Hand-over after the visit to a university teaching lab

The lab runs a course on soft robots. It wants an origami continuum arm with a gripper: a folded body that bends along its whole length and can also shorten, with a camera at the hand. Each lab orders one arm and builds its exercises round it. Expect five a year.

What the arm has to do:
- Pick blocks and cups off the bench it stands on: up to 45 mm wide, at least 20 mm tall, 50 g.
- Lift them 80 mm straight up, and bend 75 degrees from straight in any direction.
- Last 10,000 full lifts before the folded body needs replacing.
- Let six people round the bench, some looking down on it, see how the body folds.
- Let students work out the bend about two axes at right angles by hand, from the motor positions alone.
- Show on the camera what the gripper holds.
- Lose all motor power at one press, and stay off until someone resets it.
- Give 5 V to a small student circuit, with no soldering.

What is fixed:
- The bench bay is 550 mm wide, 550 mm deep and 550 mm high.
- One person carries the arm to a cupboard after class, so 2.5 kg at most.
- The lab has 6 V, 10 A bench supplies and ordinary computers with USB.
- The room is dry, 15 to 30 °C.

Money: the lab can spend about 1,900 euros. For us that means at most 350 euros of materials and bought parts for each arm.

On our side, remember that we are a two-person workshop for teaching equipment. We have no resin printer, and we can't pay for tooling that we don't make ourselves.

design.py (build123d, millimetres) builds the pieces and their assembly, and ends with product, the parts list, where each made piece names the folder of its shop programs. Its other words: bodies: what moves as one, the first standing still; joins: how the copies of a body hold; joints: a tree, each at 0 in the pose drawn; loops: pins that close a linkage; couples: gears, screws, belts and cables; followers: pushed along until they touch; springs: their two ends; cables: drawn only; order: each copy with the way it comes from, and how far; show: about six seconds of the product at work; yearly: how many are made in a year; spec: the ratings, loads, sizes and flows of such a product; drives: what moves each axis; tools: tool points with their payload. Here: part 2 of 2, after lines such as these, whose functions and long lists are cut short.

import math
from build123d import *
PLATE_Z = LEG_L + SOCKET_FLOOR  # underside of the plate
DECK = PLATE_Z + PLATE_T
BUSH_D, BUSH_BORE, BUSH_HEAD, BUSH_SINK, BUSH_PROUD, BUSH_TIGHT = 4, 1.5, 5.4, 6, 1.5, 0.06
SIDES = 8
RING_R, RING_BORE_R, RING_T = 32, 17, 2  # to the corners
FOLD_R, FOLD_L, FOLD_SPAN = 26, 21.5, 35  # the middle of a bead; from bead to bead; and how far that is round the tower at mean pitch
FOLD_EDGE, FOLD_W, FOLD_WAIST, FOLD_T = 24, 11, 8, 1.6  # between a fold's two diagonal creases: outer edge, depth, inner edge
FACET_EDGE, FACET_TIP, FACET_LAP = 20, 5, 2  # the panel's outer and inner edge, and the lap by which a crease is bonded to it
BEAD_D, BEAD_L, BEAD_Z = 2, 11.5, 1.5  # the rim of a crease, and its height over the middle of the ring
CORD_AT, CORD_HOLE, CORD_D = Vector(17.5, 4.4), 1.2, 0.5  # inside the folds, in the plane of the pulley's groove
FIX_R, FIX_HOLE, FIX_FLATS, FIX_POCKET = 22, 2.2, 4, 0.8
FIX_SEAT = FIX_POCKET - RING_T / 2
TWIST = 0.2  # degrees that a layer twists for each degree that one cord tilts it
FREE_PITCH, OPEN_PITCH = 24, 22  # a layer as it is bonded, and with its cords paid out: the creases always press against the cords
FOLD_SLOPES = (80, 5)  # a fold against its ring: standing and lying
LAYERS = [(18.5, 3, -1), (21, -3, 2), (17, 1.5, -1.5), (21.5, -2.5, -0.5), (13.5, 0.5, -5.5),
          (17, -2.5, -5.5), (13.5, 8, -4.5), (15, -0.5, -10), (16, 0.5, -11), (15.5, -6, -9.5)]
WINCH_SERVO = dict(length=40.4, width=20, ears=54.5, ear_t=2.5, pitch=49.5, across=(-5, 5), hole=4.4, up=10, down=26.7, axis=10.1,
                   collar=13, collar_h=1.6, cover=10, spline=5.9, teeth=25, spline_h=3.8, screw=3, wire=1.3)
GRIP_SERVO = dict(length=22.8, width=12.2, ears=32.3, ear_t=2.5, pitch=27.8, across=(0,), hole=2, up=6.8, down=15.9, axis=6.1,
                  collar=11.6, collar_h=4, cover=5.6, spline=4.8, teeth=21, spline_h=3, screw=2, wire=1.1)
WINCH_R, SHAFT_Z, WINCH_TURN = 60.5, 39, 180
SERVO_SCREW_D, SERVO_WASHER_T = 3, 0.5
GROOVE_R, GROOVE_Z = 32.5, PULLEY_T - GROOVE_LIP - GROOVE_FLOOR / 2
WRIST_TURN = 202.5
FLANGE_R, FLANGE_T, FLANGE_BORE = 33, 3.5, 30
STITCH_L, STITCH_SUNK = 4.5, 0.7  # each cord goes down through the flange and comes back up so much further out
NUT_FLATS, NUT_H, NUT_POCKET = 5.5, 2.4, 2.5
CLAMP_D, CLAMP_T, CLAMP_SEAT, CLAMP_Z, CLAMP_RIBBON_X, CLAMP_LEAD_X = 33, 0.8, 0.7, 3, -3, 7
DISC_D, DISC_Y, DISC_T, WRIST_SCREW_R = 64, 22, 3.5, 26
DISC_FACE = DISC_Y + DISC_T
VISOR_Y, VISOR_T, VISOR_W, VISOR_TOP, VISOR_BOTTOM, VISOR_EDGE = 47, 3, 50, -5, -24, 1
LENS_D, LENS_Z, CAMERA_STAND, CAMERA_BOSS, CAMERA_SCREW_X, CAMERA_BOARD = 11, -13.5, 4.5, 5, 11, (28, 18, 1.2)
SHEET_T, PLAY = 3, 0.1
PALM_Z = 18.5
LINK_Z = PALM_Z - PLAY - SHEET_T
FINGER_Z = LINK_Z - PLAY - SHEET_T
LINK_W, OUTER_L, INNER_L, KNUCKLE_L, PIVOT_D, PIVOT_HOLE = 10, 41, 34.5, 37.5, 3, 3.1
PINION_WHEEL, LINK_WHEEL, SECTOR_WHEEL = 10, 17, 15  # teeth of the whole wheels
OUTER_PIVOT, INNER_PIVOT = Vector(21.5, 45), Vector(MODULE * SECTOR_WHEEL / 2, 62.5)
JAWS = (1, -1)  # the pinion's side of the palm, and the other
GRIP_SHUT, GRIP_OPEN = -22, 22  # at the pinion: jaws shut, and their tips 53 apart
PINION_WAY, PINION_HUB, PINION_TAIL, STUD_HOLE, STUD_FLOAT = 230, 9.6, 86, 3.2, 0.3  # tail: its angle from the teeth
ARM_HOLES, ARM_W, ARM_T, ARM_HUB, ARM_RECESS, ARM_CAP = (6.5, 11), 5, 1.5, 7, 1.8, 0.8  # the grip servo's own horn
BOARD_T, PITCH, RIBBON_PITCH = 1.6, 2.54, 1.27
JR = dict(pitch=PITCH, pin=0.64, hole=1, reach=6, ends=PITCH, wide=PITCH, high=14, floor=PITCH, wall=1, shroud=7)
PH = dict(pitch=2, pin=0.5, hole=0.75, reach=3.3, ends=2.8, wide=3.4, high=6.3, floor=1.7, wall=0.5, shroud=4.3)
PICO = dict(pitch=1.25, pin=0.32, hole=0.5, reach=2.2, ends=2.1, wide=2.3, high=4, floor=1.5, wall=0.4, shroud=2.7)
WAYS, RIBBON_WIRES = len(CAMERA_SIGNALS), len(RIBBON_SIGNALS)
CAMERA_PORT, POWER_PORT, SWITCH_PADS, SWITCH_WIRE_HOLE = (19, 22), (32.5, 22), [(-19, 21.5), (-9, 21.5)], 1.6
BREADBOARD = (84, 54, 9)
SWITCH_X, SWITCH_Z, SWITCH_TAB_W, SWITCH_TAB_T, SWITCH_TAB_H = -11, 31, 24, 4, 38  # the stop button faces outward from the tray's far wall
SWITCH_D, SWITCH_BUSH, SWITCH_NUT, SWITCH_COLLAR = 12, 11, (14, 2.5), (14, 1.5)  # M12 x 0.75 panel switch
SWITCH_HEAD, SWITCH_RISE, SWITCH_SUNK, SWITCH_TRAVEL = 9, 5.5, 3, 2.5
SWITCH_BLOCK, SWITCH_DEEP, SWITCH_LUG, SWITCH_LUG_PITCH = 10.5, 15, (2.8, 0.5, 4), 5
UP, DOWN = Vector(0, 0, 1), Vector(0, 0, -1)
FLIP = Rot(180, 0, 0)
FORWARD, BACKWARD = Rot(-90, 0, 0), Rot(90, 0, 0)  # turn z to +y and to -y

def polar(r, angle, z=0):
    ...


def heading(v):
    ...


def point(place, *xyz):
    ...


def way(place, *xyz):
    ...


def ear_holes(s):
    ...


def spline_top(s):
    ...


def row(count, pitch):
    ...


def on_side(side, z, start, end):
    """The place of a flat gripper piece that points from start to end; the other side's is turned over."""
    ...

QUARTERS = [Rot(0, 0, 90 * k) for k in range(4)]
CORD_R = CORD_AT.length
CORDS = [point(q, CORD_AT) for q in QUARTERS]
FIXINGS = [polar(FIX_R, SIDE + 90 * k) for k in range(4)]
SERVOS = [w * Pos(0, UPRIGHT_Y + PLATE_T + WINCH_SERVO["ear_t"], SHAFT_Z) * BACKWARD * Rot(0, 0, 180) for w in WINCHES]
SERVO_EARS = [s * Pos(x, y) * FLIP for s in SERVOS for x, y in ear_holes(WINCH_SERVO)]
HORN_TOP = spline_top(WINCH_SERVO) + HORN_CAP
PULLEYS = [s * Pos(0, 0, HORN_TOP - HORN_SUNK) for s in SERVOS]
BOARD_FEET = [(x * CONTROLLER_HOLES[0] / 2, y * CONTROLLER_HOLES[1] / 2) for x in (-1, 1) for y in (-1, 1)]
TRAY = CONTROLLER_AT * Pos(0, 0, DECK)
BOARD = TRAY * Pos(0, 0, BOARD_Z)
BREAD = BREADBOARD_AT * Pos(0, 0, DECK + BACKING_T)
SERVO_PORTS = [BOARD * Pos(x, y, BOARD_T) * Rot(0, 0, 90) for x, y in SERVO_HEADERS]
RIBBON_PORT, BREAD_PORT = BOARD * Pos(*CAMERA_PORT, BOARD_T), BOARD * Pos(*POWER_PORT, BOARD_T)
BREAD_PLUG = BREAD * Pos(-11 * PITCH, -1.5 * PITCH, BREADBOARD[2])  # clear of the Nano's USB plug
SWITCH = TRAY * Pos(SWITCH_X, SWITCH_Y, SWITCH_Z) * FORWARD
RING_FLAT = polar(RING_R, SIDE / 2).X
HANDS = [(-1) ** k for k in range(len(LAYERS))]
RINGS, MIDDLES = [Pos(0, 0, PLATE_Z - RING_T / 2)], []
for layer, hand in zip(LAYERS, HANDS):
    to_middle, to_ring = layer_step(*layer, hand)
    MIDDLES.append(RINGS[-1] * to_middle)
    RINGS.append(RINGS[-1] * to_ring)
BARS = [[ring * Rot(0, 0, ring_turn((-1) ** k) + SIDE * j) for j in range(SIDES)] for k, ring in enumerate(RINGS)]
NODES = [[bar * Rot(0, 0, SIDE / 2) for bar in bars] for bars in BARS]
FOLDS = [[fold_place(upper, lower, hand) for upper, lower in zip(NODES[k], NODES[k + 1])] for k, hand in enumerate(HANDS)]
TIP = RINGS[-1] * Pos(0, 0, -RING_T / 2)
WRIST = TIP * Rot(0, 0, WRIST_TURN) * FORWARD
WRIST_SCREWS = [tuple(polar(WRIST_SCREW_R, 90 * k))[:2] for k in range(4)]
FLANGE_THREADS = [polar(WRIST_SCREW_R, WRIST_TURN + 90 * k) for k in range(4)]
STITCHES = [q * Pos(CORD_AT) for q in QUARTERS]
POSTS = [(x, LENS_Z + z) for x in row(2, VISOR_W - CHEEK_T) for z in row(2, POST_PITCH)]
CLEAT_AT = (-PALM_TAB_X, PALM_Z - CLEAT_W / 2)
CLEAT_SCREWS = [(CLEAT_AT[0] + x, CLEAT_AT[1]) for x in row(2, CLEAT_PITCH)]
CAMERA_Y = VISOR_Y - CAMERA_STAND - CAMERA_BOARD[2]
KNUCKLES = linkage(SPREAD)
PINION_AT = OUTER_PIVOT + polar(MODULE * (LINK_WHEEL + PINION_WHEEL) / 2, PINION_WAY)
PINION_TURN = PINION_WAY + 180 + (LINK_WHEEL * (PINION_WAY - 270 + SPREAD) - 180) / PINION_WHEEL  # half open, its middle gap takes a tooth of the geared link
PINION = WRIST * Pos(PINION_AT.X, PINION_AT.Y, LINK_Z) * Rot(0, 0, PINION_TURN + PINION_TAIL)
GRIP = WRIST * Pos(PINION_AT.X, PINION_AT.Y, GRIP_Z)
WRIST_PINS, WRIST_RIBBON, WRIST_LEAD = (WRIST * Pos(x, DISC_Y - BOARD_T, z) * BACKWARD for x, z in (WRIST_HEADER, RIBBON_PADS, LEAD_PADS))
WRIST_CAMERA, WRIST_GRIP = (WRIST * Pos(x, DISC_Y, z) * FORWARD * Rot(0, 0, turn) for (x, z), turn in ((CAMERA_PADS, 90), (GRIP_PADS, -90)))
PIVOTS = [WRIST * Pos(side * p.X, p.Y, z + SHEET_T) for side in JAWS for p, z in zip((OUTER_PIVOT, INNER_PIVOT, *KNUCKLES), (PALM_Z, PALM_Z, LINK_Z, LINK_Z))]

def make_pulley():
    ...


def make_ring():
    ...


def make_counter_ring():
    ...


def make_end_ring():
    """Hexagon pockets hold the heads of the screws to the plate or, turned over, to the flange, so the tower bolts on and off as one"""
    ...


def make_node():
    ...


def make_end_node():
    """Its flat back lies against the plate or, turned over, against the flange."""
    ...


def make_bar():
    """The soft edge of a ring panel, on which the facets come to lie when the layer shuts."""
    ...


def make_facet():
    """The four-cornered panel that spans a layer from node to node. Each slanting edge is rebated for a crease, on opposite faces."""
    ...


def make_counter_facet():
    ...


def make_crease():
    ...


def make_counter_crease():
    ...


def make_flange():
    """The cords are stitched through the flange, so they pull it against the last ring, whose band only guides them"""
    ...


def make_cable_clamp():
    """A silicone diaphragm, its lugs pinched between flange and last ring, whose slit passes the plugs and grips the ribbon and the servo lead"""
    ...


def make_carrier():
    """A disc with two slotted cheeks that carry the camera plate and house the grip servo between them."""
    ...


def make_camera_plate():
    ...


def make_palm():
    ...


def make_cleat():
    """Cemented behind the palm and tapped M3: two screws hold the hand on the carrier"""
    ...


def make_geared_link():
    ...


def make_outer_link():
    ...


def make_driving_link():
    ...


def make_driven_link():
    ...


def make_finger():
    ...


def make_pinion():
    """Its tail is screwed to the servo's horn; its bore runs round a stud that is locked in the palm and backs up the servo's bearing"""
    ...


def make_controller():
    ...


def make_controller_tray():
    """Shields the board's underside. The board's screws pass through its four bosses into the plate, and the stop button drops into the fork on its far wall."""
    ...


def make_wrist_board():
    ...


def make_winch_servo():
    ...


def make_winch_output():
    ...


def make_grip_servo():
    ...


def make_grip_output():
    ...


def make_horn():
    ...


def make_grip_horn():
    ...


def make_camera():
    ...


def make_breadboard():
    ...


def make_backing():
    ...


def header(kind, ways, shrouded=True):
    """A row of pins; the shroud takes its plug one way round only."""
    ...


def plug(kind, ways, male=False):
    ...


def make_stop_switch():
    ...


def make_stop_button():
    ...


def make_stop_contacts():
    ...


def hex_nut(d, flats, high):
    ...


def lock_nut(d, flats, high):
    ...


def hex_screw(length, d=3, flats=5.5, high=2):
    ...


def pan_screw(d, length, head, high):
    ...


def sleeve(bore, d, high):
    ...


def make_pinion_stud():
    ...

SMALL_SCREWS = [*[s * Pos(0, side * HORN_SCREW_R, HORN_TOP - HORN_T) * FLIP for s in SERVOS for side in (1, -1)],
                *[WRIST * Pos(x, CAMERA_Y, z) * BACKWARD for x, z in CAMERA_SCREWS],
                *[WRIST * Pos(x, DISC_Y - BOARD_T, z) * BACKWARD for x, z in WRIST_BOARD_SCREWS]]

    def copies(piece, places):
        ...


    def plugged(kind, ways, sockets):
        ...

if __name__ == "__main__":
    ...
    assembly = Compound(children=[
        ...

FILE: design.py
        *copies(make_winch_servo(), SERVOS),  # Winch servo
        *copies(make_winch_output(), SERVOS),  # Winch output
        *copies(make_horn(), [s * Pos(0, 0, HORN_TOP) for s in SERVOS]),  # Horn
        *copies(pan_screw(3, 5, 5.6, 2.4), [s * Pos(0, 0, HORN_TOP) for s in SERVOS]),  # Horn screw
        *copies(make_pulley(), PULLEYS),  # Pulley
        *copies(sleeve(3.2, 7, SERVO_WASHER_T), SERVO_EARS),  # Servo washer
        *copies(pan_screw(SERVO_SCREW_D, 10, 5.6, 2.4), [ear * Pos(0, 0, SERVO_WASHER_T) for ear in SERVO_EARS]),  # Servo screw
        *copies(pan_screw(2.2, 6.5, 4.2, 1.8), SMALL_SCREWS),  # Small screw
        *copies(make_end_ring(), [RINGS[0], RINGS[-1] * FLIP]),  # End ring
        *copies(make_ring(), RINGS[2:-1:2]),  # Ring
        *copies(make_counter_ring(), RINGS[1::2]),  # Counter ring
        *copies(make_node(), sum(NODES[1:-1], [])),  # Node
        *copies(make_end_node(), NODES[0] + [node * FLIP for node in NODES[-1]]),  # End node
        *copies(make_bar(), [bar * Pos(0, 0, -RING_T / 2) for bar in sum(BARS, [])]),  # Bar
        *copies(make_crease(), [fold * end for fold in sum(FOLDS[::2], []) for end in (FLIP, Pos())]),  # Crease
        *copies(make_counter_crease(), [fold * end for fold in sum(FOLDS[1::2], []) for end in (Pos(), FLIP)]),  # Counter crease
        *copies(make_facet(), sum(FOLDS[::2], [])),  # Facet
        *copies(make_counter_facet(), sum(FOLDS[1::2], [])),  # Counter facet
        *copies(hex_screw(12, 2, FIX_FLATS, 1.4), [RINGS[0] * Pos(p.X, p.Y, FIX_SEAT) * Rot(0, 0, heading(p) + 30) * FLIP for p in FIXINGS]),  # Ring screw
        *copies(hex_screw(8, 2, FIX_FLATS, 1.4), [RINGS[-1] * Pos(p.X, p.Y, -FIX_SEAT) * Rot(0, 0, heading(p) + 30) for p in FIXINGS]),  # Flange screw
        *copies(lock_nut(2, FIX_FLATS, 2.2), [Pos(p.X, p.Y, DECK) for p in FIXINGS] + [TIP * Pos(p.X, p.Y, -FLANGE_T) * FLIP for p in FIXINGS]),  # Ring nut
        TIP * Pos(0, 0, -FLANGE_T) * make_flange(),  # Flange-1
        WRIST * Pos(0, CLAMP_SEAT) * BACKWARD * make_cable_clamp(),  # Cable clamp-1
        WRIST * make_carrier(),  # Carrier-1
        *copies(hex_screw(25), [WRIST * Pos(x, DISC_FACE, z) * FORWARD for x, z in WRIST_SCREWS]),  # Wrist screw
        *copies(hex_nut(3, NUT_FLATS, NUT_H), [WRIST * Pos(x, y, z) * turn for y, turn in ((DISC_Y, BACKWARD), (FLANGE_T, FORWARD)) for x, z in WRIST_SCREWS]),  # Wrist nut
        WRIST * Pos(0, VISOR_Y) * make_camera_plate(),  # Camera plate-1
        WRIST * Pos(0, CAMERA_Y, LENS_Z) * FORWARD * make_camera(),  # Camera-1
        *copies(pan_screw(2.2, 9.5, 4.2, 1.8), [WRIST * Pos(x, VISOR_Y + VISOR_T, z) * FORWARD for x, z in POSTS]),  # Post screw
        WRIST * Pos(0, DISC_Y) * BACKWARD * make_wrist_board(),  # Wrist board-1
        GRIP * make_grip_servo(),  # Grip servo-1
        GRIP * Rot(0, 0, PINION_TURN + PINION_TAIL) * make_grip_output(),  # Grip output-1
        *copies(pan_screw(2, 8, 3.8, 1.7), [GRIP * Pos(x, y, GRIP_SERVO["ear_t"]) for x, y in ear_holes(GRIP_SERVO)]),  # Ear screw
        PINION * make_grip_horn(),  # Grip horn-1
        *copies(pan_screw(2, 4, 4, 1.6), [PINION * Pos(0, 0, -ARM_RECESS)] + [PINION * Pos(x, 0, -ARM_T) * FLIP for x in ARM_HOLES]),  # Grip screw
        PINION * make_pinion(),  # Pinion-1
        PINION * Pos(0, 0, STUD_FLOAT) * FLIP * make_pinion_stud(),  # Pinion stud-1
        *copies(hex_nut(3, NUT_FLATS, NUT_H), [TIP * Pos(p.X, p.Y, -NUT_POCKET) * Rot(0, 0, heading(p)) for p in FLANGE_THREADS]),  # Flange nut
        WRIST * Pos(0, 0, PALM_Z) * make_palm(),  # Palm-1
        WRIST * Pos(CLEAT_AT[0], DISC_FACE, CLEAT_AT[1]) * FORWARD * make_cleat(),  # Cleat-1
        *copies(hex_screw(10), [WRIST * Pos(x, DISC_Y, z) * BACKWARD for x, z in CLEAT_SCREWS]),  # Cleat screw
        on_side(1, LINK_Z, OUTER_PIVOT, KNUCKLES[0]) * make_geared_link(),  # Geared link-1
        on_side(-1, LINK_Z, OUTER_PIVOT, KNUCKLES[0]) * make_outer_link(),  # Outer link-1
        on_side(1, LINK_Z, INNER_PIVOT, KNUCKLES[1]) * make_driving_link(),  # Driving link-1
        on_side(-1, LINK_Z, INNER_PIVOT, KNUCKLES[1]) * make_driven_link(),  # Driven link-1
        *copies(make_finger(), [on_side(side, FINGER_Z, *KNUCKLES) * Pos(KNUCKLE_L, 0) for side in JAWS]),  # Finger
        *copies(hex_screw(12), PIVOTS),  # Pivot screw
        *copies(lock_nut(3, 5.5, 4), [p * Pos(0, 0, -2 * (SHEET_T + PLAY)) * FLIP for p in PIVOTS] + [WRIST * Pos(PINION_AT.X, PINION_AT.Y, PALM_Z + SHEET_T)]),  # Pivot nut
        BOARD * make_controller(),  # Controller-1
        TRAY * make_controller_tray(),  # Controller tray-1
        *copies(pan_screw(3, 16, 5.6, 2.4), [BOARD * Pos(x, y, BOARD_T) for x, y in BOARD_FEET]),  # Board screw
        *copies(header(JR, 3), [*SERVO_PORTS, WRIST_GRIP]),  # Servo header
        *plugged(JR, 3, [*SERVO_PORTS, WRIST_GRIP]),  # Servo plug
        *copies(header(PICO, RIBBON_WIRES), [RIBBON_PORT, WRIST_RIBBON]),  # Ribbon socket
        *plugged(PICO, RIBBON_WIRES, [RIBBON_PORT, WRIST_RIBBON]),  # Ribbon plug
        WRIST_LEAD * header(PH, 3),  # Lead socket-1
        *plugged(PH, 3, [WRIST_LEAD]),  # Lead plug
        WRIST_CAMERA * header(PICO, WAYS),  # Camera socket-1
        *plugged(PICO, WAYS, [WRIST_CAMERA]),  # Camera plug
        WRIST_PINS * header(JR, WAYS, shrouded=False),  # Camera header-1
        BREAD_PORT * header(PH, 2),  # Power socket-1
        *plugged(PH, 2, [BREAD_PORT]),  # Power plug
        BREAD * make_breadboard(),  # Breadboard-1
        BREAD * make_backing(),  # Backing-1
        BREAD_PLUG * plug(JR, 2, male=True),  # Breadboard plug-1
        SWITCH * make_stop_switch(),  # Stop switch-1
        SWITCH * make_stop_button(),  # Stop button-1
        SWITCH * make_stop_contacts(),  # Stop contacts-1
        SWITCH * Pos(0, 0, -SWITCH_TAB_T) * FLIP * Rot(0, 0, 90) * hex_nut(SWITCH_D, *SWITCH_NUT),  # Switch nut-1
    ])


def named(piece, count, first=1):
    return [f"{piece}-{first + k}" for k in range(count)]


def picked(piece, *numbers):
    return [f"{piece}-{n}" for n in numbers]


def made(folder, material, finish):
    return {"folder": folder, "material": material, "finish": finish}


def nylon(name):
    return {"bought": name, "material": "PA6", "finish": "white plastic"}


def connector(name, colour, grams):
    return {"bought": name, "finish": f"{colour} plastic", "grams": grams, **({} if "plug" in name else {"material": "brass"})}


def thread(d, pitch, start, end, male=False):
    return [{"male": male, "d": d, "pitch": pitch, "from": [0, 0, start], "to": [0, 0, end]}]


def hinge(name, on, moves, place, **more):
    return {"name": name, "type": "hinge", "on": on, "moves": moves, "at": place.position, "axis": way(place, 0, 0, 1), **more}


def put(names, source, travel=30):
    return {"put": [names] if isinstance(names, str) else names, "from": source, "travel": travel}


# The creases press back with 14 N paid out and 25 N fully drawn. Bent 90 degrees with 50 g in the hand, the tightest cord pulls about 17 N: 0.55 N m at its winch.
# The tower's motion. A layer has no pins: its eight folds lie down side by side, and every crease is bonded to its facet and to its node.
# A cord that is drawn in by s tilts the layers by s / (2 CORD_R) in all and lifts them by s / 4. Four cords set three freedoms, so the controller
# always moves cords 1 and 3 together as far as 2 and 4, and the hinges hold for such moves only. Each layer keeps its share of a cord's travel
COUNT = len(LAYERS)
RING_COPIES = ["End ring-1", *[f"{'Counter ring' if k % 2 else 'Ring'}-{(k + 1) // 2}" for k in range(1, COUNT)], "End ring-2"]
RING_BODIES = ["stand", *[f"ring {k}" for k in range(1, COUNT)], "wrist"]
RING_NODES = [named("End node", SIDES), *[named("Node", SIDES, SIDES * k + 1) for k in range(COUNT - 1)], named("End node", SIDES, SIDES + 1)]
RING_RUBBER = [nodes + named("Bar", SIDES, SIDES * k + 1) for k, nodes in enumerate(RING_NODES)]
# How far each cord has drawn each layer in from its free pitch, and each winch from paid out
SQUEEZES = [[FREE_PITCH - pitch - math.radians(tilt_y) * c.X + math.radians(tilt_x) * c.Y for pitch, tilt_x, tilt_y in LAYERS] for c in CORDS]
PRELOAD = COUNT * (FREE_PITCH - OPEN_PITCH)
WOUND = [round(math.degrees((sum(squeezes) - PRELOAD) / GROOVE_R)) for squeezes in SQUEEZES]
TILT_RATIO = GROOVE_R / (2 * CORD_R) * math.hypot(1, TWIST)

CHAINS = [[RING_BODIES[k], *[f"layer {k + 1} {name}" for name in ("upper crease", "facet", "lower crease")], RING_BODIES[k + 1]] for k in range(COUNT)]
STAGES = (3, 1, 0, 2)  # each cord's hinge in its layer's chain
LEADING = {1: 1, -1: 5}

tower_bodies = {body: [ring, *rubber] for body, ring, rubber in zip(RING_BODIES, RING_COPIES, RING_RUBBER)}
tower_joins = [[piece, ring, "glue"] for ring, rubber in zip(RING_COPIES, RING_RUBBER) for piece in rubber]
tower_groups = [{"group": f"ring {k}", "steps": [{"put": [RING_COPIES[k]]}, put(RING_RUBBER[k], way(ring, UP))]} for k, ring in enumerate(RINGS)]
tower_groups[0]["steps"].append(put(named("Ring screw", 4), DOWN))
tower_groups[-1]["steps"].append(put(named("Flange screw", 4), way(TIP, UP)))
tower_joints, tower_couples, tower_followers, tower_springs, tower_order = [], [], [], [], [{"put": ["@ring 0"]}]
for k, (hand, chain, middle) in enumerate(zip(HANDS, CHAINS, MIDDLES)):
    for j, (place, upper, lower) in enumerate(zip(FOLDS[k], NODES[k], NODES[k + 1])):
        n = SIDES * k + j + 1
        nodes, body = (RING_NODES[k][j], RING_NODES[k + 1][j]), chain[2] if j == LEADING[hand] else f"fold {n}"
        facet = f"{'Facet' if hand > 0 else 'Counter facet'}-{SIDES * (k // 2) + j + 1}"
        creases = named("Crease" if hand > 0 else "Counter crease", 2, 2 * (SIDES * (k // 2) + j) + 1)  # upper and lower
        beads = point(upper, FOLD_R, 0, -BEAD_Z), point(lower, FOLD_R, 0, BEAD_Z)
        tower_joins += [[creases[0], nodes[0], "glue"], *[[piece, facet, "glue"] for piece in creases]]
        if j == LEADING[hand]:
            tower_joins.append([creases[1], nodes[1], "glue"])
            tower_bodies.update({link: [piece] for link, piece in zip(chain[1:], (creases[0], facet, creases[1]))})
            flexures = [(nodes[0], upper, 1, 0), (creases[0], upper, -hand, -BEAD_Z), (creases[1], lower, hand, BEAD_Z), (nodes[1], lower, 1, 0)]
            for i, stage in enumerate(STAGES):
                name, ratio = f"layer {k + 1} cord {i + 1}", TILT_RATIO * SQUEEZES[i][k] / sum(SQUEEZES[i])
                piece, node, end, z = flexures[stage]
                tower_joints.append({"name": name, "type": "hinge", "on": chain[stage], "moves": chain[stage + 1], "flexes": piece,
                                     "at": point(node, FOLD_R + end * FOLD_W / 2, 0, z), "axis": way(middle, CORDS[i - 1] / CORD_R + UP * hand * TWIST),
                                     "range": [-WOUND[i] * ratio, (WINCH_TURN - WOUND[i]) * ratio]})
                tower_couples.append({"follows": name, "drive": f"winch {i + 1}", "ratio": ratio, "cable": True})
        else:
            tower_bodies[body] = [facet, *creases]
            tower_joints.append({"name": body, "type": "hinge", "on": chain[0], "moves": body, "flexes": creases[0], "at": beads[0], "axis": way(place, hand, 0, 0),
                                 "range": [90 - (beads[0] - beads[1]).get_angle(way(upper, UP)) - slope for slope in FOLD_SLOPES]})
            tower_followers.append({"joint": body, "between": [creases[1], nodes[1], RING_COPIES[k + 1]], "toward": -1})
        tower_springs += [{"copy": piece, "from": [ring, bead], "to": [body, point(place, -FOLD_W / 2, end * (FACET_EDGE + FACET_TIP) / 4, 0)]}
                          for piece, ring, bead, end in zip(creases, chain[::4], beads, (-hand, hand))]
        tower_groups.append({"group": f"fold {n}", "steps": [{"put": [facet]}, *[put(piece, way(place, 0, 0, end)) for piece, end in zip(creases, (-hand, hand))]]})
        tower_order.append(put(f"@fold {n}", way(RINGS[k], DOWN)))
    tower_order.append(put(f"@ring {k + 1}", way(RINGS[k + 1], DOWN)))

def lead(colours, d, side, stations):
    """Wires side by side through stations (body, point), starting out in a row along side; a station may give the row a new direction, to which it twists over three spans."""
    wires = [[] for _ in colours]
    for k, (body, at, *_) in enumerate(stations):
        before, after = (stations[k + step][1] - at if 0 <= k + step < len(stations) else None for step in (-1, 1))
        along = (after if before is None else -before if after is None else after / after.length ** 2 - before / before.length ** 2).normalized()
        side = (side - along * side.dot(along)).normalized()
        spans, goal = next(((n, station[2]) for n, station in enumerate(stations[k:k + 3], 1) if len(station) > 2), (1, side))
        side = side.rotate(Axis((0, 0, 0), along), math.degrees(math.atan2(side.cross(goal).dot(along), side.dot(goal))) / spans)
        for wire, offset in zip(wires, row(len(colours), d)):
            wire.append([body, at + side * offset, along])
    return [{"d": d, "finish": f"{colour} plastic", "through": wire} for colour, wire in zip(colours, wires)]


def on(body, place, *points):
    return [(body, point(place, p)) for p in points]


def on_deck(*points):
    return on("stand", Pos(0, 0, DECK), *points)


def into(body, socket, kind, side=1):
    """The last stations of a lead, down into its plug with each wire over its own way."""
    top = kind["floor"] + kind["high"]
    return [(*station, way(socket, side, 0, 0)) for station in on(body, socket, (0, 0, top + 3), (0, 0, top))]


def out_of(body, place, s):
    """The first stations of a servo's lead."""
    return on(body, place, (s["axis"] - 1.5, 0, 4 - s["down"]), (s["axis"] - 0.5, 0, 4 - s["down"]))


# Supply and signals
#   6 V, 10 A from a bench supply (left out) at terminal J6 -> fuse F1, 5 A -> the stop button's contact, by the red pair -> servo rail with C1, 1000 uF
#     winch servos 1 to 4, each 0.8 A at rated torque and 2.3 A at stall: resettable fuses F2 to F5 of 1.1 A, headers J1 to J4 and the Nano's D2 to D5, by their leads
#     grip servo, 0.45 A at rated torque and 1.4 A at stall: resettable fuse F6 of 0.5 A, header J5 and D6, by the lead down the tower and through the wrist board
#     the Nano reads the grip servo's current at shunt R2 on A0, and stops closing the jaws at 0.45 A: half open, they then pinch 1.8 N and hold twice the rated 50 g
#     each servo holds its own driver and potentiometer; there are no brakes
#   5 V, 0.3 A from the Nano's USB socket, or from the low-drop regulator U1, which diode D2 feeds from ahead of the stop button: the Nano and the camera
#     camera (SPI and I2C): socket J7 -> ribbon down the tower, one wire to each of its plugs' twelve ways -> wrist board -> camera lead, eight cores in one sheath
#     the bare pins on the wrist board take test hooks from the side, and no plug
#     breadboard, for trials: 5 V and ground from socket J8, by the two-wire loop
SERVO_WIRES = ("#7a4a34", "#d8442c", "#f08a3c")
WINCH_LEADS = [  # each winch's lead as it lies on the plate
    [(34, 48, 37), (12, 58, 27), (5, 76, 13), (2, 100, 5), (-13, 140, 4), (-10, 163, 8), (4, 172, 29), (20, 171, 37)],
    [(-54, 37, 37), (-75, 36, 28), (-100, 57, 14), (-109, 78, 5), (-104, 102, 4), (-90, 104, 4), (-66, 99, 4), (-46, 112, 5), (-30, 129, 7),
     (0, 138, 16), (27, 148, 29), (46, 158, 37)],
    [(-33, -40, 43), (-16, -18, 42), (-9, 4, 40), (4, 26, 34), (20, 54, 20), (31, 76, 13), (19, 122, 6), (27, 136, 12), (44, 145, 30), (58, 154, 37)],
    [(48, -37, 44), (49, -22, 56), (49, -14, 68), (47, -23, 76), (44, -35, 64), (36, -33, 52), (24, -28, 50), (18, -14, 36), (15, 12, 24), (18, 40, 14), (27, 70, 6),
     (13, 118, 5), (8, 146, 9), (20, 158, 29), (34, 163, 37)]]
# Above the grommet, ribbon and grip lead each stand in a loop that pays out the 51 mm by which the tower can lengthen
RIBBON_WAY = [(1, 3, 6), (3, 3, 22), (5, 4, 37), (9, 9, 50), (16, 17, 54), (23, 27, 46), (28, 37, 30), (35, 53, 23), (44, 79, 28), (63, 104, 26), (84, 125, 29), (94, 152, 34), (87, 181, 32)]
GRIP_LEAD_WAY = [(-5, -5, 6), (-4, -9, 24), (-1, -12, 38), (6, -13, 39), (10, -12, 26), (15, -11, 11), (24, -3, 4), (26, 16, 4), (38, 50, 5), (44, 95, 8), (57, 129, 29), (72, 148, 37)]
GRIP_SERVO_WAY = [(17.8, 32, -13.8), (18, 32, -17), (15, 32, -19.5), (-6, 32, -20), (-14, 35, -20), (-17, 37, -13), (-18, 38, -4), (-21, 42, 0), (-18.5, 45.5, 1.5)]
JUMPER_LOOP = [(120, 134, 40), (104, 126, 44), (86, 118, 58), (78, 115, 83), (93, 120, 109), (127, 130, 121), (167, 142, 113), (195, 151, 89), (200, 152, 63),
               (187, 148, 44), (160, 145, 37), (126, 162, 36), (103, 181, 33)]
BREAD_JUMPER = [(-10.5, 0), (-10.5, 4), (-7.5, 20), (0.5, 29), (9.5, 19), (14.5, 4), (14.5, 0)]  # a wire from hole to hole: column and height
CORD_STITCH = [((0, 0, STITCH_SUNK - FLANGE_T), DOWN),  # down through the flange, along its underside, and up into its groove
               *[((x, 0, STITCH_SUNK / 2 - FLANGE_T), (1, 0, 0)) for x in (CORD_HOLE / 2, STITCH_L - CORD_HOLE / 2)],
               *[((STITCH_L, 0, z), UP) for z in (STITCH_SUNK - FLANGE_T, -CLAMP_SEAT)], ((STITCH_L + CORD_HOLE / 2, 0, -CLAMP_SEAT / 2), (1, 0, 0))]
CORD_TIE = [((0.2, 0, -0.35), (1, 0, 0)),  # from the last ring's rim: the end of the flange's groove, the knot, and its tail
            ((1.7, 0, 0.7), (0, 0, 1)), ((0.9, -0.7, 1.6), (-1, -1, 0)), ((0.5, -0.6, 0.5), (0, 1, 0)), ((0.8, 2, 0.8), (0, 1, 0)),
            ((0.8, 8.2, 0.8), (-0.4, 1, 0)), ((-4, 13.5, 0.8), (-1, 1.2, 0))]
ACROSS = polar(1, WRIST_TURN)

cables = []
for i, (cord, quarter) in enumerate(zip(CORDS, QUARTERS)):  # braided cord of 300 N, knotted in the pulley and at the flange's rim; drawn with half a wrap
    groove, tie = PULLEYS[i] * Pos(0, 0, GROOVE_Z), TIP * quarter * Pos(RING_FLAT, CORD_AT.Y)
    through = [[f"pulley {i + 1}" if angle == 180 else "stand", point(groove, polar(GROOVE_R + CORD_D / 2, angle)), way(groove, polar(1, angle + 90))] for angle in range(180, 346, 33)]
    through += [["stand", cord + UP * (DECK + BUSH_PROUD), through[-1][2]], ["stand", cord + UP * (PLATE_Z - RING_T), DOWN]]
    for chain, middle, upper, lower in zip(CHAINS, MIDDLES, RINGS, RINGS[1:]):
        through += [[chain[STAGES[i] + 1], (point(upper, cord) + point(lower, cord)) / 2, way(middle, DOWN)], [chain[4], point(lower, cord), way(lower, DOWN)]]
    through += [["wrist", point(place, at), way(place, along)] for place, run in ((TIP * STITCHES[i], CORD_STITCH), (tie, CORD_TIE)) for at, along in run]
    cables.append({"d": CORD_D, "finish": "#1f8a70 plastic", "through": through})
for servo, points, port in zip(SERVOS, WINCH_LEADS, SERVO_PORTS):
    cables += lead(SERVO_WIRES, WINCH_SERVO["wire"], UP, out_of("stand", servo, WINCH_SERVO) + on_deck(*points) + into("stand", port, JR))


def up_the_bore(socket, kind, offset):
    """From a plug on the wrist board through the clamp and every ring to the top of the tower."""
    return [*into("wrist", socket, kind)[::-1], *on("wrist", WRIST, *[(offset, CLAMP_SEAT + y, CLAMP_Z) for y in (2, 1, -2, -3)]),
            *[(body, point(ring, ACROSS * offset), way(ring, ACROSS)) for body, ring in zip(RING_BODIES[-2::-1], RINGS[-2::-1])]]


cables += lead(["#d2ccc8"] * RIBBON_WIRES, RIBBON_PITCH, way(WRIST, 1, 0, 0), up_the_bore(WRIST_RIBBON, PICO, CLAMP_RIBBON_X)
               + on_deck(*RIBBON_WAY) + into("stand", RIBBON_PORT, PICO))
cables += lead(SERVO_WIRES[::-1], GRIP_SERVO["wire"], way(WRIST, 1, 0, 0), up_the_bore(WRIST_LEAD, PH, CLAMP_LEAD_X)
               + on_deck(*GRIP_LEAD_WAY) + into("stand", SERVO_PORTS[4], JR, -1))
cables += lead(SERVO_WIRES[::-1], GRIP_SERVO["wire"], way(WRIST, 0, 1, 0), out_of("wrist", GRIP, GRIP_SERVO)
               + on("wrist", WRIST, *GRIP_SERVO_WAY) + into("wrist", WRIST_GRIP, JR, -1))
cables += lead(["grey"], 2, way(WRIST, 1, 0, 0), into("wrist", WRIST_CAMERA, PICO)[::-1] + on("wrist", WRIST, (-11.5, 36, -16.5), (-9, CAMERA_Y, LENS_Z - 6)))
cables += lead(["#4a403c", "#d9b49a"], 1.2, way(BREAD_PLUG, 1, 0, 0), on("stand", BREAD_PLUG, (0, 0, JR["high"]), (0, 0, JR["high"] + 3))
               + on_deck(*JUMPER_LOOP) + into("stand", BREAD_PORT, PH, -1))
cables += lead(["#eab8b8"], 1, Vector(0, 1, 0), on("stand", BREAD, *[(column * PITCH, -5.5 * PITCH, BREADBOARD[2] + z) for column, z in BREAD_JUMPER]))
for x, pad in zip(row(2, SWITCH_LUG_PITCH), SWITCH_PADS):  # 1 mm2 wire, from the stop button's lugs down to the board
    cables += lead(["#d8442c"], 2, way(BOARD, 1, 0, 0), on("stand", SWITCH * Pos(x, SWITCH_LUG[1] / 2, 1 - SWITCH_DEEP - SWITCH_LUG[2]), (0, 0, 0), (0, 2, 0))
                   + on("stand", BOARD * Pos(*pad, BOARD_T), (0, 0, 2), (0, 0, 0)))


def pose(draw, bend, toward, grip):
    """Joint values: all cords drawn in by draw (mm from paid out), the tower bent by bend toward that bearing."""
    cords = [draw + math.radians(bend) * cord.dot(polar(1, toward)) for cord in CORDS]
    return {**{f"winch {i + 1}": round(math.degrees(s / GROOVE_R)) - WOUND[i] for i, s in enumerate(cords)}, "grip": grip}


WINCH_NAME = "hobby servo standard 60 g, digital, 180 deg, 2 N m"
GRIP_NAME = "hobby servo micro 16 g, digital, metal gears, 0.38 N m"
SWITCH_NAME = "latching push switch 12 mm, high red button, 1 NC, 6 A, solder lugs"
BREAD_NAME = "solderless breadboard 84 x 54 with adhesive back"
WHITE, BLUE, FROSTED = "#f1eae2 plastic", "#0f6fdc plastic", "#dedbdc plastic"
AHEAD, OUT = way(WRIST, 0, 1, 0), way(WRIST, 0, 0, 1)
BOARD_SOCKETS = {**dict(zip(named("Servo header", 5), named("Servo plug", 5))), "Ribbon socket-1": "Ribbon plug-1", "Power socket-1": "Power plug-1"}
WRIST_SOCKETS = {"Ribbon socket-2": "Ribbon plug-2", "Lead socket-1": "Lead plug-1", "Camera socket-1": "Camera plug-1", "Servo header-6": "Servo plug-6"}

product = {
    "name": "Origami continuum arm with gripper",
    "yearly": 5,
    "pieces": {
        "Base plate": made("base_plate", "acrylic", "clear"),
        "Leg": made("leg", "maple", "maple"),
        "Leg socket": made("leg_socket", "PLA", WHITE),
        "Cord bush": made("cord_bush", "PTFE", "white plastic"),
        "Grommet": made("grommet", "PLA", WHITE),
        "Upright": made("upright", "acrylic", "clear"),
        "Gusset": made("gusset", "acrylic", "clear"),
        "Pulley": made("pulley", "PLA", WHITE),
        "End ring": made("end_ring", "PETG", FROSTED),
        "Ring": made("ring", "PETG", FROSTED),
        "Counter ring": made("counter_ring", "PETG", FROSTED),
        "Node": made("node", "rubber", "black rubber"),  # all the tower's rubber is polyurethane of 95 Shore A, a spring grade free of chlorine
        "End node": made("end_node", "rubber", "black rubber"),
        "Bar": made("bar", "rubber", "black rubber"),
        "Crease": made("crease", "rubber", "black rubber"),
        "Counter crease": made("counter_crease", "rubber", "black rubber"),
        "Facet": made("facet", "PETG", FROSTED),
        "Counter facet": made("counter_facet", "PETG", FROSTED),
        "Flange": made("flange", "PLA", WHITE),
        "Cable clamp": made("cable_clamp", "silicone", "white rubber"),
        "Carrier": made("carrier", "PLA", WHITE),
        "Camera plate": made("camera_plate", "PLA", WHITE),
        "Palm": made("palm", "acrylic", BLUE),
        "Cleat": made("cleat", "acrylic", "clear"),
        "Geared link": made("geared_link", "acetal (POM)", BLUE),
        "Outer link": made("outer_link", "acrylic", BLUE),
        "Driving link": made("driving_link", "acetal (POM)", BLUE),
        "Driven link": made("driven_link", "acetal (POM)", BLUE),
        "Finger": made("finger", "acrylic", BLUE),
        "Pinion": made("pinion", "aluminium 6061-T6", "aluminium"),
        "Controller": made("controller", "FR4", "#7a6664 plastic"),
        "Controller tray": made("controller_tray", "PLA", "#a08c86 plastic"),
        "Wrist board": made("wrist_board", "FR4", "white plastic"),
        "Winch servo": {"bought": WINCH_NAME, "material": "pa6, glass-filled", "finish": "black plastic", "grams": 58.8},
        "Winch output": {"bought": WINCH_NAME, "material": "brass", "finish": "brass", "grams": 1.2,
                         "threads": thread(3, 0.5, spline_top(WINCH_SERVO), spline_top(WINCH_SERVO) - WINCH_SERVO["spline_h"] - 1)},
        "Horn": {"bought": "servo horn 25T, double arm 30 mm", "material": "PA6", "finish": "white plastic", "grams": 1},
        "Grip servo": {"bought": GRIP_NAME, "material": "pa6, glass-filled", "finish": "#16306e plastic", "grams": 15.3},
        "Grip output": {"bought": GRIP_NAME, "material": "brass", "finish": "brass", "grams": 0.7,
                        "threads": thread(2, 0.4, spline_top(GRIP_SERVO), spline_top(GRIP_SERVO) - GRIP_SERVO["spline_h"] - 1)},
        "Grip horn": {"bought": "servo horn 21T, single arm", "material": "PA6", "finish": "black plastic", "grams": 0.3},
        "Camera": {"bought": "CMOS camera module 28 x 18 with lens, SPI, 5 V 0.4 W", "finish": "black plastic", "grams": 4},
        "Breadboard": {"bought": BREAD_NAME, "material": "ABS", "finish": "white plastic", "grams": 38},
        "Backing": {"bought": BREAD_NAME, "material": "foam", "finish": "#dcb672 plastic", "grams": 1},
        "Servo header": connector("shrouded pin header, keyed, 3 way, 2.54 mm, 3 A", "black", 0.5),
        "Servo plug": connector("servo plug, keyed, 3 way, 2.54 mm, 3 A", "black", 0.4),
        "Ribbon socket": connector("Molex PicoBlade header 53047-1210, 12 way, 1 A", "white", 0.3),
        "Ribbon plug": connector("Molex PicoBlade plug 51021-1200, 12 way, 1 A", "white", 0.2),
        "Camera socket": connector("Molex PicoBlade header 53047-0810, 8 way, 1 A", "white", 0.2),
        "Camera plug": connector("Molex PicoBlade plug 51021-0800, 8 way, 1 A", "white", 0.15),
        "Lead socket": connector("JST PH header B3B-PH-K, 3 way, 2 A", "white", 0.2),
        "Lead plug": connector("JST PH plug PHR-3, 3 way, 2 A", "white", 0.2),
        "Power socket": connector("JST PH header B2B-PH-K, 2 way, 2 A", "white", 0.15),
        "Power plug": connector("JST PH plug PHR-2, 2 way, 2 A", "white", 0.15),
        "Camera header": connector("signal pin strip, 8 way, 2.54 mm", "#4a3a28", 0.5),
        "Breadboard plug": connector("crimp plug, male, 2 way, 2.54 mm", "black", 0.3),
        "Stop switch": {"bought": SWITCH_NAME, "material": "brass", "finish": "nickel", "grams": 6, "threads": thread(SWITCH_D, 0.75, -SWITCH_BUSH, -0.5, male=True)},
        "Stop button": {"bought": SWITCH_NAME, "material": "PA6", "finish": "red plastic", "grams": 0.6},
        "Stop contacts": {"bought": SWITCH_NAME, "material": "PA6", "finish": "black plastic", "grams": 1},
        "Switch nut": {"bought": SWITCH_NAME, "material": "brass", "finish": "nickel", "grams": 1.2, "threads": thread(SWITCH_D, 0.75, 0, SWITCH_NUT[1])},
        "Leg screw": {"bought": "TAPPING 3.5x25"},
        "Flange nut": {"bought": "ISO4032 M3"},
        "Grip screw": {"bought": "ISO7045 M2x4"},
        "Leg washer": {"bought": "NYLON M4"},
        "Horn screw": {"bought": "ISO7045 M3x5"},
        "Small screw": {"bought": "TAPPING 2.2x6.5"},
        "Post screw": {"bought": "TAPPING 2.2x9.5"},
        "Ear screw": {"bought": "TAPPING 2x8"},
        "Servo washer": {"bought": "NYLON M3"},
        "Servo screw": nylon("ISO7045 M3x10"),
        "Socket screw": nylon("ISO7045 M3x20"),
        "Socket nut": nylon("ISO4032 M3"),
        "Ring screw": nylon("ISO4017 M2x12"),
        "Flange screw": nylon("ISO4017 M2x8"),
        "Ring nut": nylon("ISO10511 M2"),
        "Cleat screw": nylon("ISO4017 M3x10"),
        "Wrist screw": nylon("ISO4017 M3x25"),
        "Wrist nut": nylon("ISO4032 M3"),
        "Pivot screw": nylon("ISO4017 M3x12"),
        "Pivot nut": nylon("ISO10511 M3"),
        "Pinion stud": nylon("ROD M3x14"),
        "Board screw": nylon("ISO7045 M3x16"),
    },
    "bodies": {
        **tower_bodies,
        "wrist": [*tower_bodies["wrist"], "Flange-1", "Cable clamp-1", "Carrier-1", "Camera plate-1", "Camera-1", "Wrist board-1", "Grip servo-1", "Palm-1", "Cleat-1", "Pinion stud-1",
                  *WRIST_SOCKETS, *WRIST_SOCKETS.values(), "Camera header-1",
                  *named("Flange screw", 4), *named("Cleat screw", 2), *named("Ear screw", 2), *named("Ring nut", 4, 5), *named("Wrist screw", 4), *named("Wrist nut", 8), *named("Post screw", 4),
                  *named("Flange nut", 4), *named("Small screw", 4, 9), *picked("Pivot screw", 1, 2, 5, 6), *picked("Pivot nut", 1, 2, 5, 6, 9)],
        **{f"pulley {n}": [f"Winch output-{n}", f"Horn-{n}", f"Horn screw-{n}", f"Pulley-{n}", *named("Small screw", 2, 2 * n - 1)] for n in (1, 2, 3, 4)},
        "pinion": ["Grip output-1", "Grip horn-1", "Pinion-1", *named("Grip screw", 3)],
        **{link.lower(): [f"{link}-1", f"Pivot screw-{n}", f"Pivot nut-{n}"] for link, n in (("Geared link", 3), ("Driving link", 4), ("Outer link", 7), ("Driven link", 8))},
        "finger 1": ["Finger-1"],
        "finger 2": ["Finger-2"],
        "stop button": ["Stop button-1"],
    },
    "joins": [
        *tower_joins,
        *[[bush, "Base plate-1", "press"] for bush in named("Cord bush", 4)],
        *[[panel, "Base plate-1", "glue"] for panel in named("Upright", 4) + named("Gusset", 8) + ["Grommet-1", "Backing-1"]],
        *[[gusset, f"Upright-{n // 2 + 1}", "glue"] for n, gusset in enumerate(named("Gusset", 8))],
        ["Cleat-1", "Palm-1", "glue"],
        *[[leg, socket, "glue"] for leg, socket in zip(named("Leg", 4), named("Leg socket", 4))],
        *[[name, "Controller-1", "solder"] for name in BOARD_SOCKETS],
        *[[name, "Wrist board-1", "solder"] for name in [*WRIST_SOCKETS, "Camera header-1"]],
        *[[name, socket, "press"] for socket, name in {**BOARD_SOCKETS, **WRIST_SOCKETS}.items()],  # all plugs hold by sprung contacts and pull off by hand
        ["Breadboard plug-1", "Breadboard-1", "press"],
    ],
    "joints": [
        *[hinge(f"winch {i + 1}", "stand", f"pulley {i + 1}", SERVOS[i] * Pos(0, 0, WINCH_SERVO["up"]) * FLIP, range=[-WOUND[i], WINCH_TURN - WOUND[i]]) for i in range(4)],
        *tower_joints,
        hinge("grip", "wrist", "pinion", GRIP * Pos(0, 0, spline_top(GRIP_SERVO)), range=[GRIP_SHUT, GRIP_OPEN]),
        hinge("geared link", "wrist", "geared link", PIVOTS[0]),
        hinge("driving link", "wrist", "driving link", PIVOTS[1]),
        hinge("knuckle 1", "geared link", "finger 1", PIVOTS[2]),
        hinge("outer link", "wrist", "outer link", PIVOTS[4]),
        hinge("driven link", "wrist", "driven link", PIVOTS[5]),
        hinge("knuckle 2", "driven link", "finger 2", PIVOTS[7]),
        {"name": "stop", "type": "slide", "on": "stand", "moves": "stop button", "at": point(SWITCH, 0, 0, SWITCH_RISE), "axis": way(SWITCH, DOWN), "range": [0, SWITCH_TRAVEL]},
    ],
    "loops": [{"between": ["finger 1", "driving link"], "at": PIVOTS[3].position, "axis": OUT},
              {"between": ["finger 2", "outer link"], "at": PIVOTS[6].position, "axis": OUT}],
    "couples": [
        *tower_couples,
        {"follows": "geared link", "drive": "grip", "ratio": -PINION_WHEEL / LINK_WHEEL, "between": ["Geared link-1", "Pinion-1"]},
        {"follows": "driven link", "drive": "driving link", "ratio": -1, "between": ["Driven link-1", "Driving link-1"]},
    ],
    "springs": tower_springs,
    "followers": tower_followers,
    "cables": cables,
    "drives": [*[{"joint": f"winch {n}", "by": [f"Winch servo-{n}", f"Winch output-{n}"], "rated": 0.58, "peak": 1.75, "speed": 330} for n in (1, 2, 3, 4)],  # at 6 V
               {"joint": "grip", "by": ["Grip servo-1", "Grip output-1"], "rated": 0.125, "peak": 0.38, "speed": 460}],
    "tools": [{"on": "Palm-1", "at": point(WRIST, 0, 128, FINGER_Z), "payload_kg": 0.05}],
    "order": [
        {"group": "deck", "steps": [{"put": ["Base plate-1"]}, put(named("Leg socket", 4), DOWN), put(named("Socket screw", 8), DOWN), put(named("Socket nut", 8), UP)]},
        {"put": named("Leg", 4)}, put("@deck", UP),
        put(named("Leg washer", 4), UP), put(named("Leg screw", 4), UP), put(named("Cord bush", 4), DOWN), put("Grommet-1", UP),
        *tower_groups,
        {"group": "tower", "steps": tower_order},
        put("@tower", DOWN), put(named("Ring nut", 4), UP),
        put(named("Upright", 4), UP), put(named("Gusset", 8), UP, 60),
        *[step for n, servo in enumerate(SERVOS, 1) for step in (
            {"group": f"winch {n}", "steps": [{"put": [f"Winch servo-{n}", f"Winch output-{n}"]},
                                              *[put(f"{piece}-{n}", way(servo, UP)) for piece in ("Horn", "Horn screw", "Pulley")],
                                              put(named("Small screw", 2, 2 * n - 1), way(servo, DOWN), 50)]},
            put(f"@winch {n}", UP, 90), *[put(named(piece, 4, 4 * n - 3), way(servo, DOWN), 12) for piece in ("Servo washer", "Servo screw")])],
        {"group": "hand", "steps": [
            {"put": ["Palm-1"]}, put("Cleat-1", -OUT), put(picked("Pivot screw", 2, 5, 6), OUT), *[put(f"{link} link-1", -OUT) for link in ("Driving", "Driven", "Outer")],
            put(picked("Pivot screw", 4, 7, 8), OUT), put(named("Finger", 2), -OUT), put(picked("Pivot nut", 2, 4, 5, 6, 7, 8), -OUT)]},
        {"group": "camera", "steps": [{"put": ["Camera plate-1"]}, put("Camera-1", -AHEAD), put(named("Small screw", 2, 9), -AHEAD)]},
        {"group": "wrist board", "steps": [{"put": ["Wrist board-1"]}, put(["Camera header-1", "Ribbon socket-2", "Lead socket-1"], -AHEAD),
                                           put(["Camera socket-1", "Servo header-6"], AHEAD)]},
        {"group": "pinion", "steps": [{"put": ["Grip horn-1"]}, put("Grip screw-1", OUT), put("Pinion-1", OUT), put(named("Grip screw", 2, 2), -OUT)]},
        {"group": "flange", "steps": [{"put": ["Flange-1"]}, put(named("Flange nut", 4), -AHEAD), put("Cable clamp-1", -AHEAD)]},
        put("@flange", AHEAD), put(named("Ring nut", 4, 5), AHEAD),
        {"group": "wrist", "steps": [
            {"put": ["Carrier-1"]}, put(named("Wrist screw", 4), AHEAD, 50), put(named("Wrist nut", 4), -AHEAD),
            put("@wrist board", -AHEAD), put(named("Small screw", 2, 11), -AHEAD),
            put(["Grip servo-1", "Grip output-1"], AHEAD), put(named("Ear screw", 2), OUT), put(["Servo plug-6", "Camera plug-1"], AHEAD),
            {"put": ["@pinion"], "path": [OUT * (GRIP_SERVO["spline_h"] + 0.5), AHEAD * 30]},  # the horn's screw is driven through the pinion's bore
            put("@hand", AHEAD), put(named("Cleat screw", 2), -AHEAD),
            put("Geared link-1", way(WRIST, -polar(1, PINION_WAY)), 50), put(picked("Pivot screw", 1, 3), OUT), put(picked("Pivot nut", 1, 3), -OUT, 8),
            put("Pinion stud-1", OUT), put("Pivot nut-9", OUT), put("@camera", AHEAD), put(named("Post screw", 4), AHEAD),
            put(named("Wrist nut", 4, 5), -AHEAD), put(["Ribbon plug-2", "Lead plug-1"], -AHEAD)]},
        put("@wrist", AHEAD),  # the wrist screws are turned into the flange's nuts before their own nuts are drawn up
        {"group": "controller", "steps": [{"put": ["Controller-1"]}, put(list(BOARD_SOCKETS), UP)]},
        put("Controller tray-1", UP), put("@controller", UP, 50), put(named("Board screw", 4), UP), put(["Breadboard-1", "Backing-1"], UP),
        put(["Stop switch-1", "Stop button-1", "Stop contacts-1"], UP), put("Switch nut-1", way(SWITCH, DOWN), 16),
        put([*BOARD_SOCKETS.values(), "Breadboard plug-1"], UP),
    ],
    "show": [
        {"move": pose(3, 0, 0, GRIP_OPEN), "seconds": 1.2},
        {"move": pose(3, 0, 0, GRIP_SHUT), "seconds": 0.6},
        {"move": pose(50, 0, 0, GRIP_SHUT), "seconds": 1.2},
        {"move": pose(35, 65, 110, GRIP_SHUT), "seconds": 1.2},
        {"move": pose(20, 30, 205, GRIP_SHUT), "seconds": 0.8},
        {"move": pose(27, 55, 320, GRIP_SHUT), "seconds": 1},
        {"move": pose(27, 55, 320, GRIP_OPEN), "seconds": 0.5},
        {"move": {"winch 1": 0, "winch 2": 0, "winch 3": 0, "winch 4": 0, "grip": 0}, "seconds": 1.2},
    ],
    "spec": {"grams": 2000, "volts": 6, "watts": 60},
}
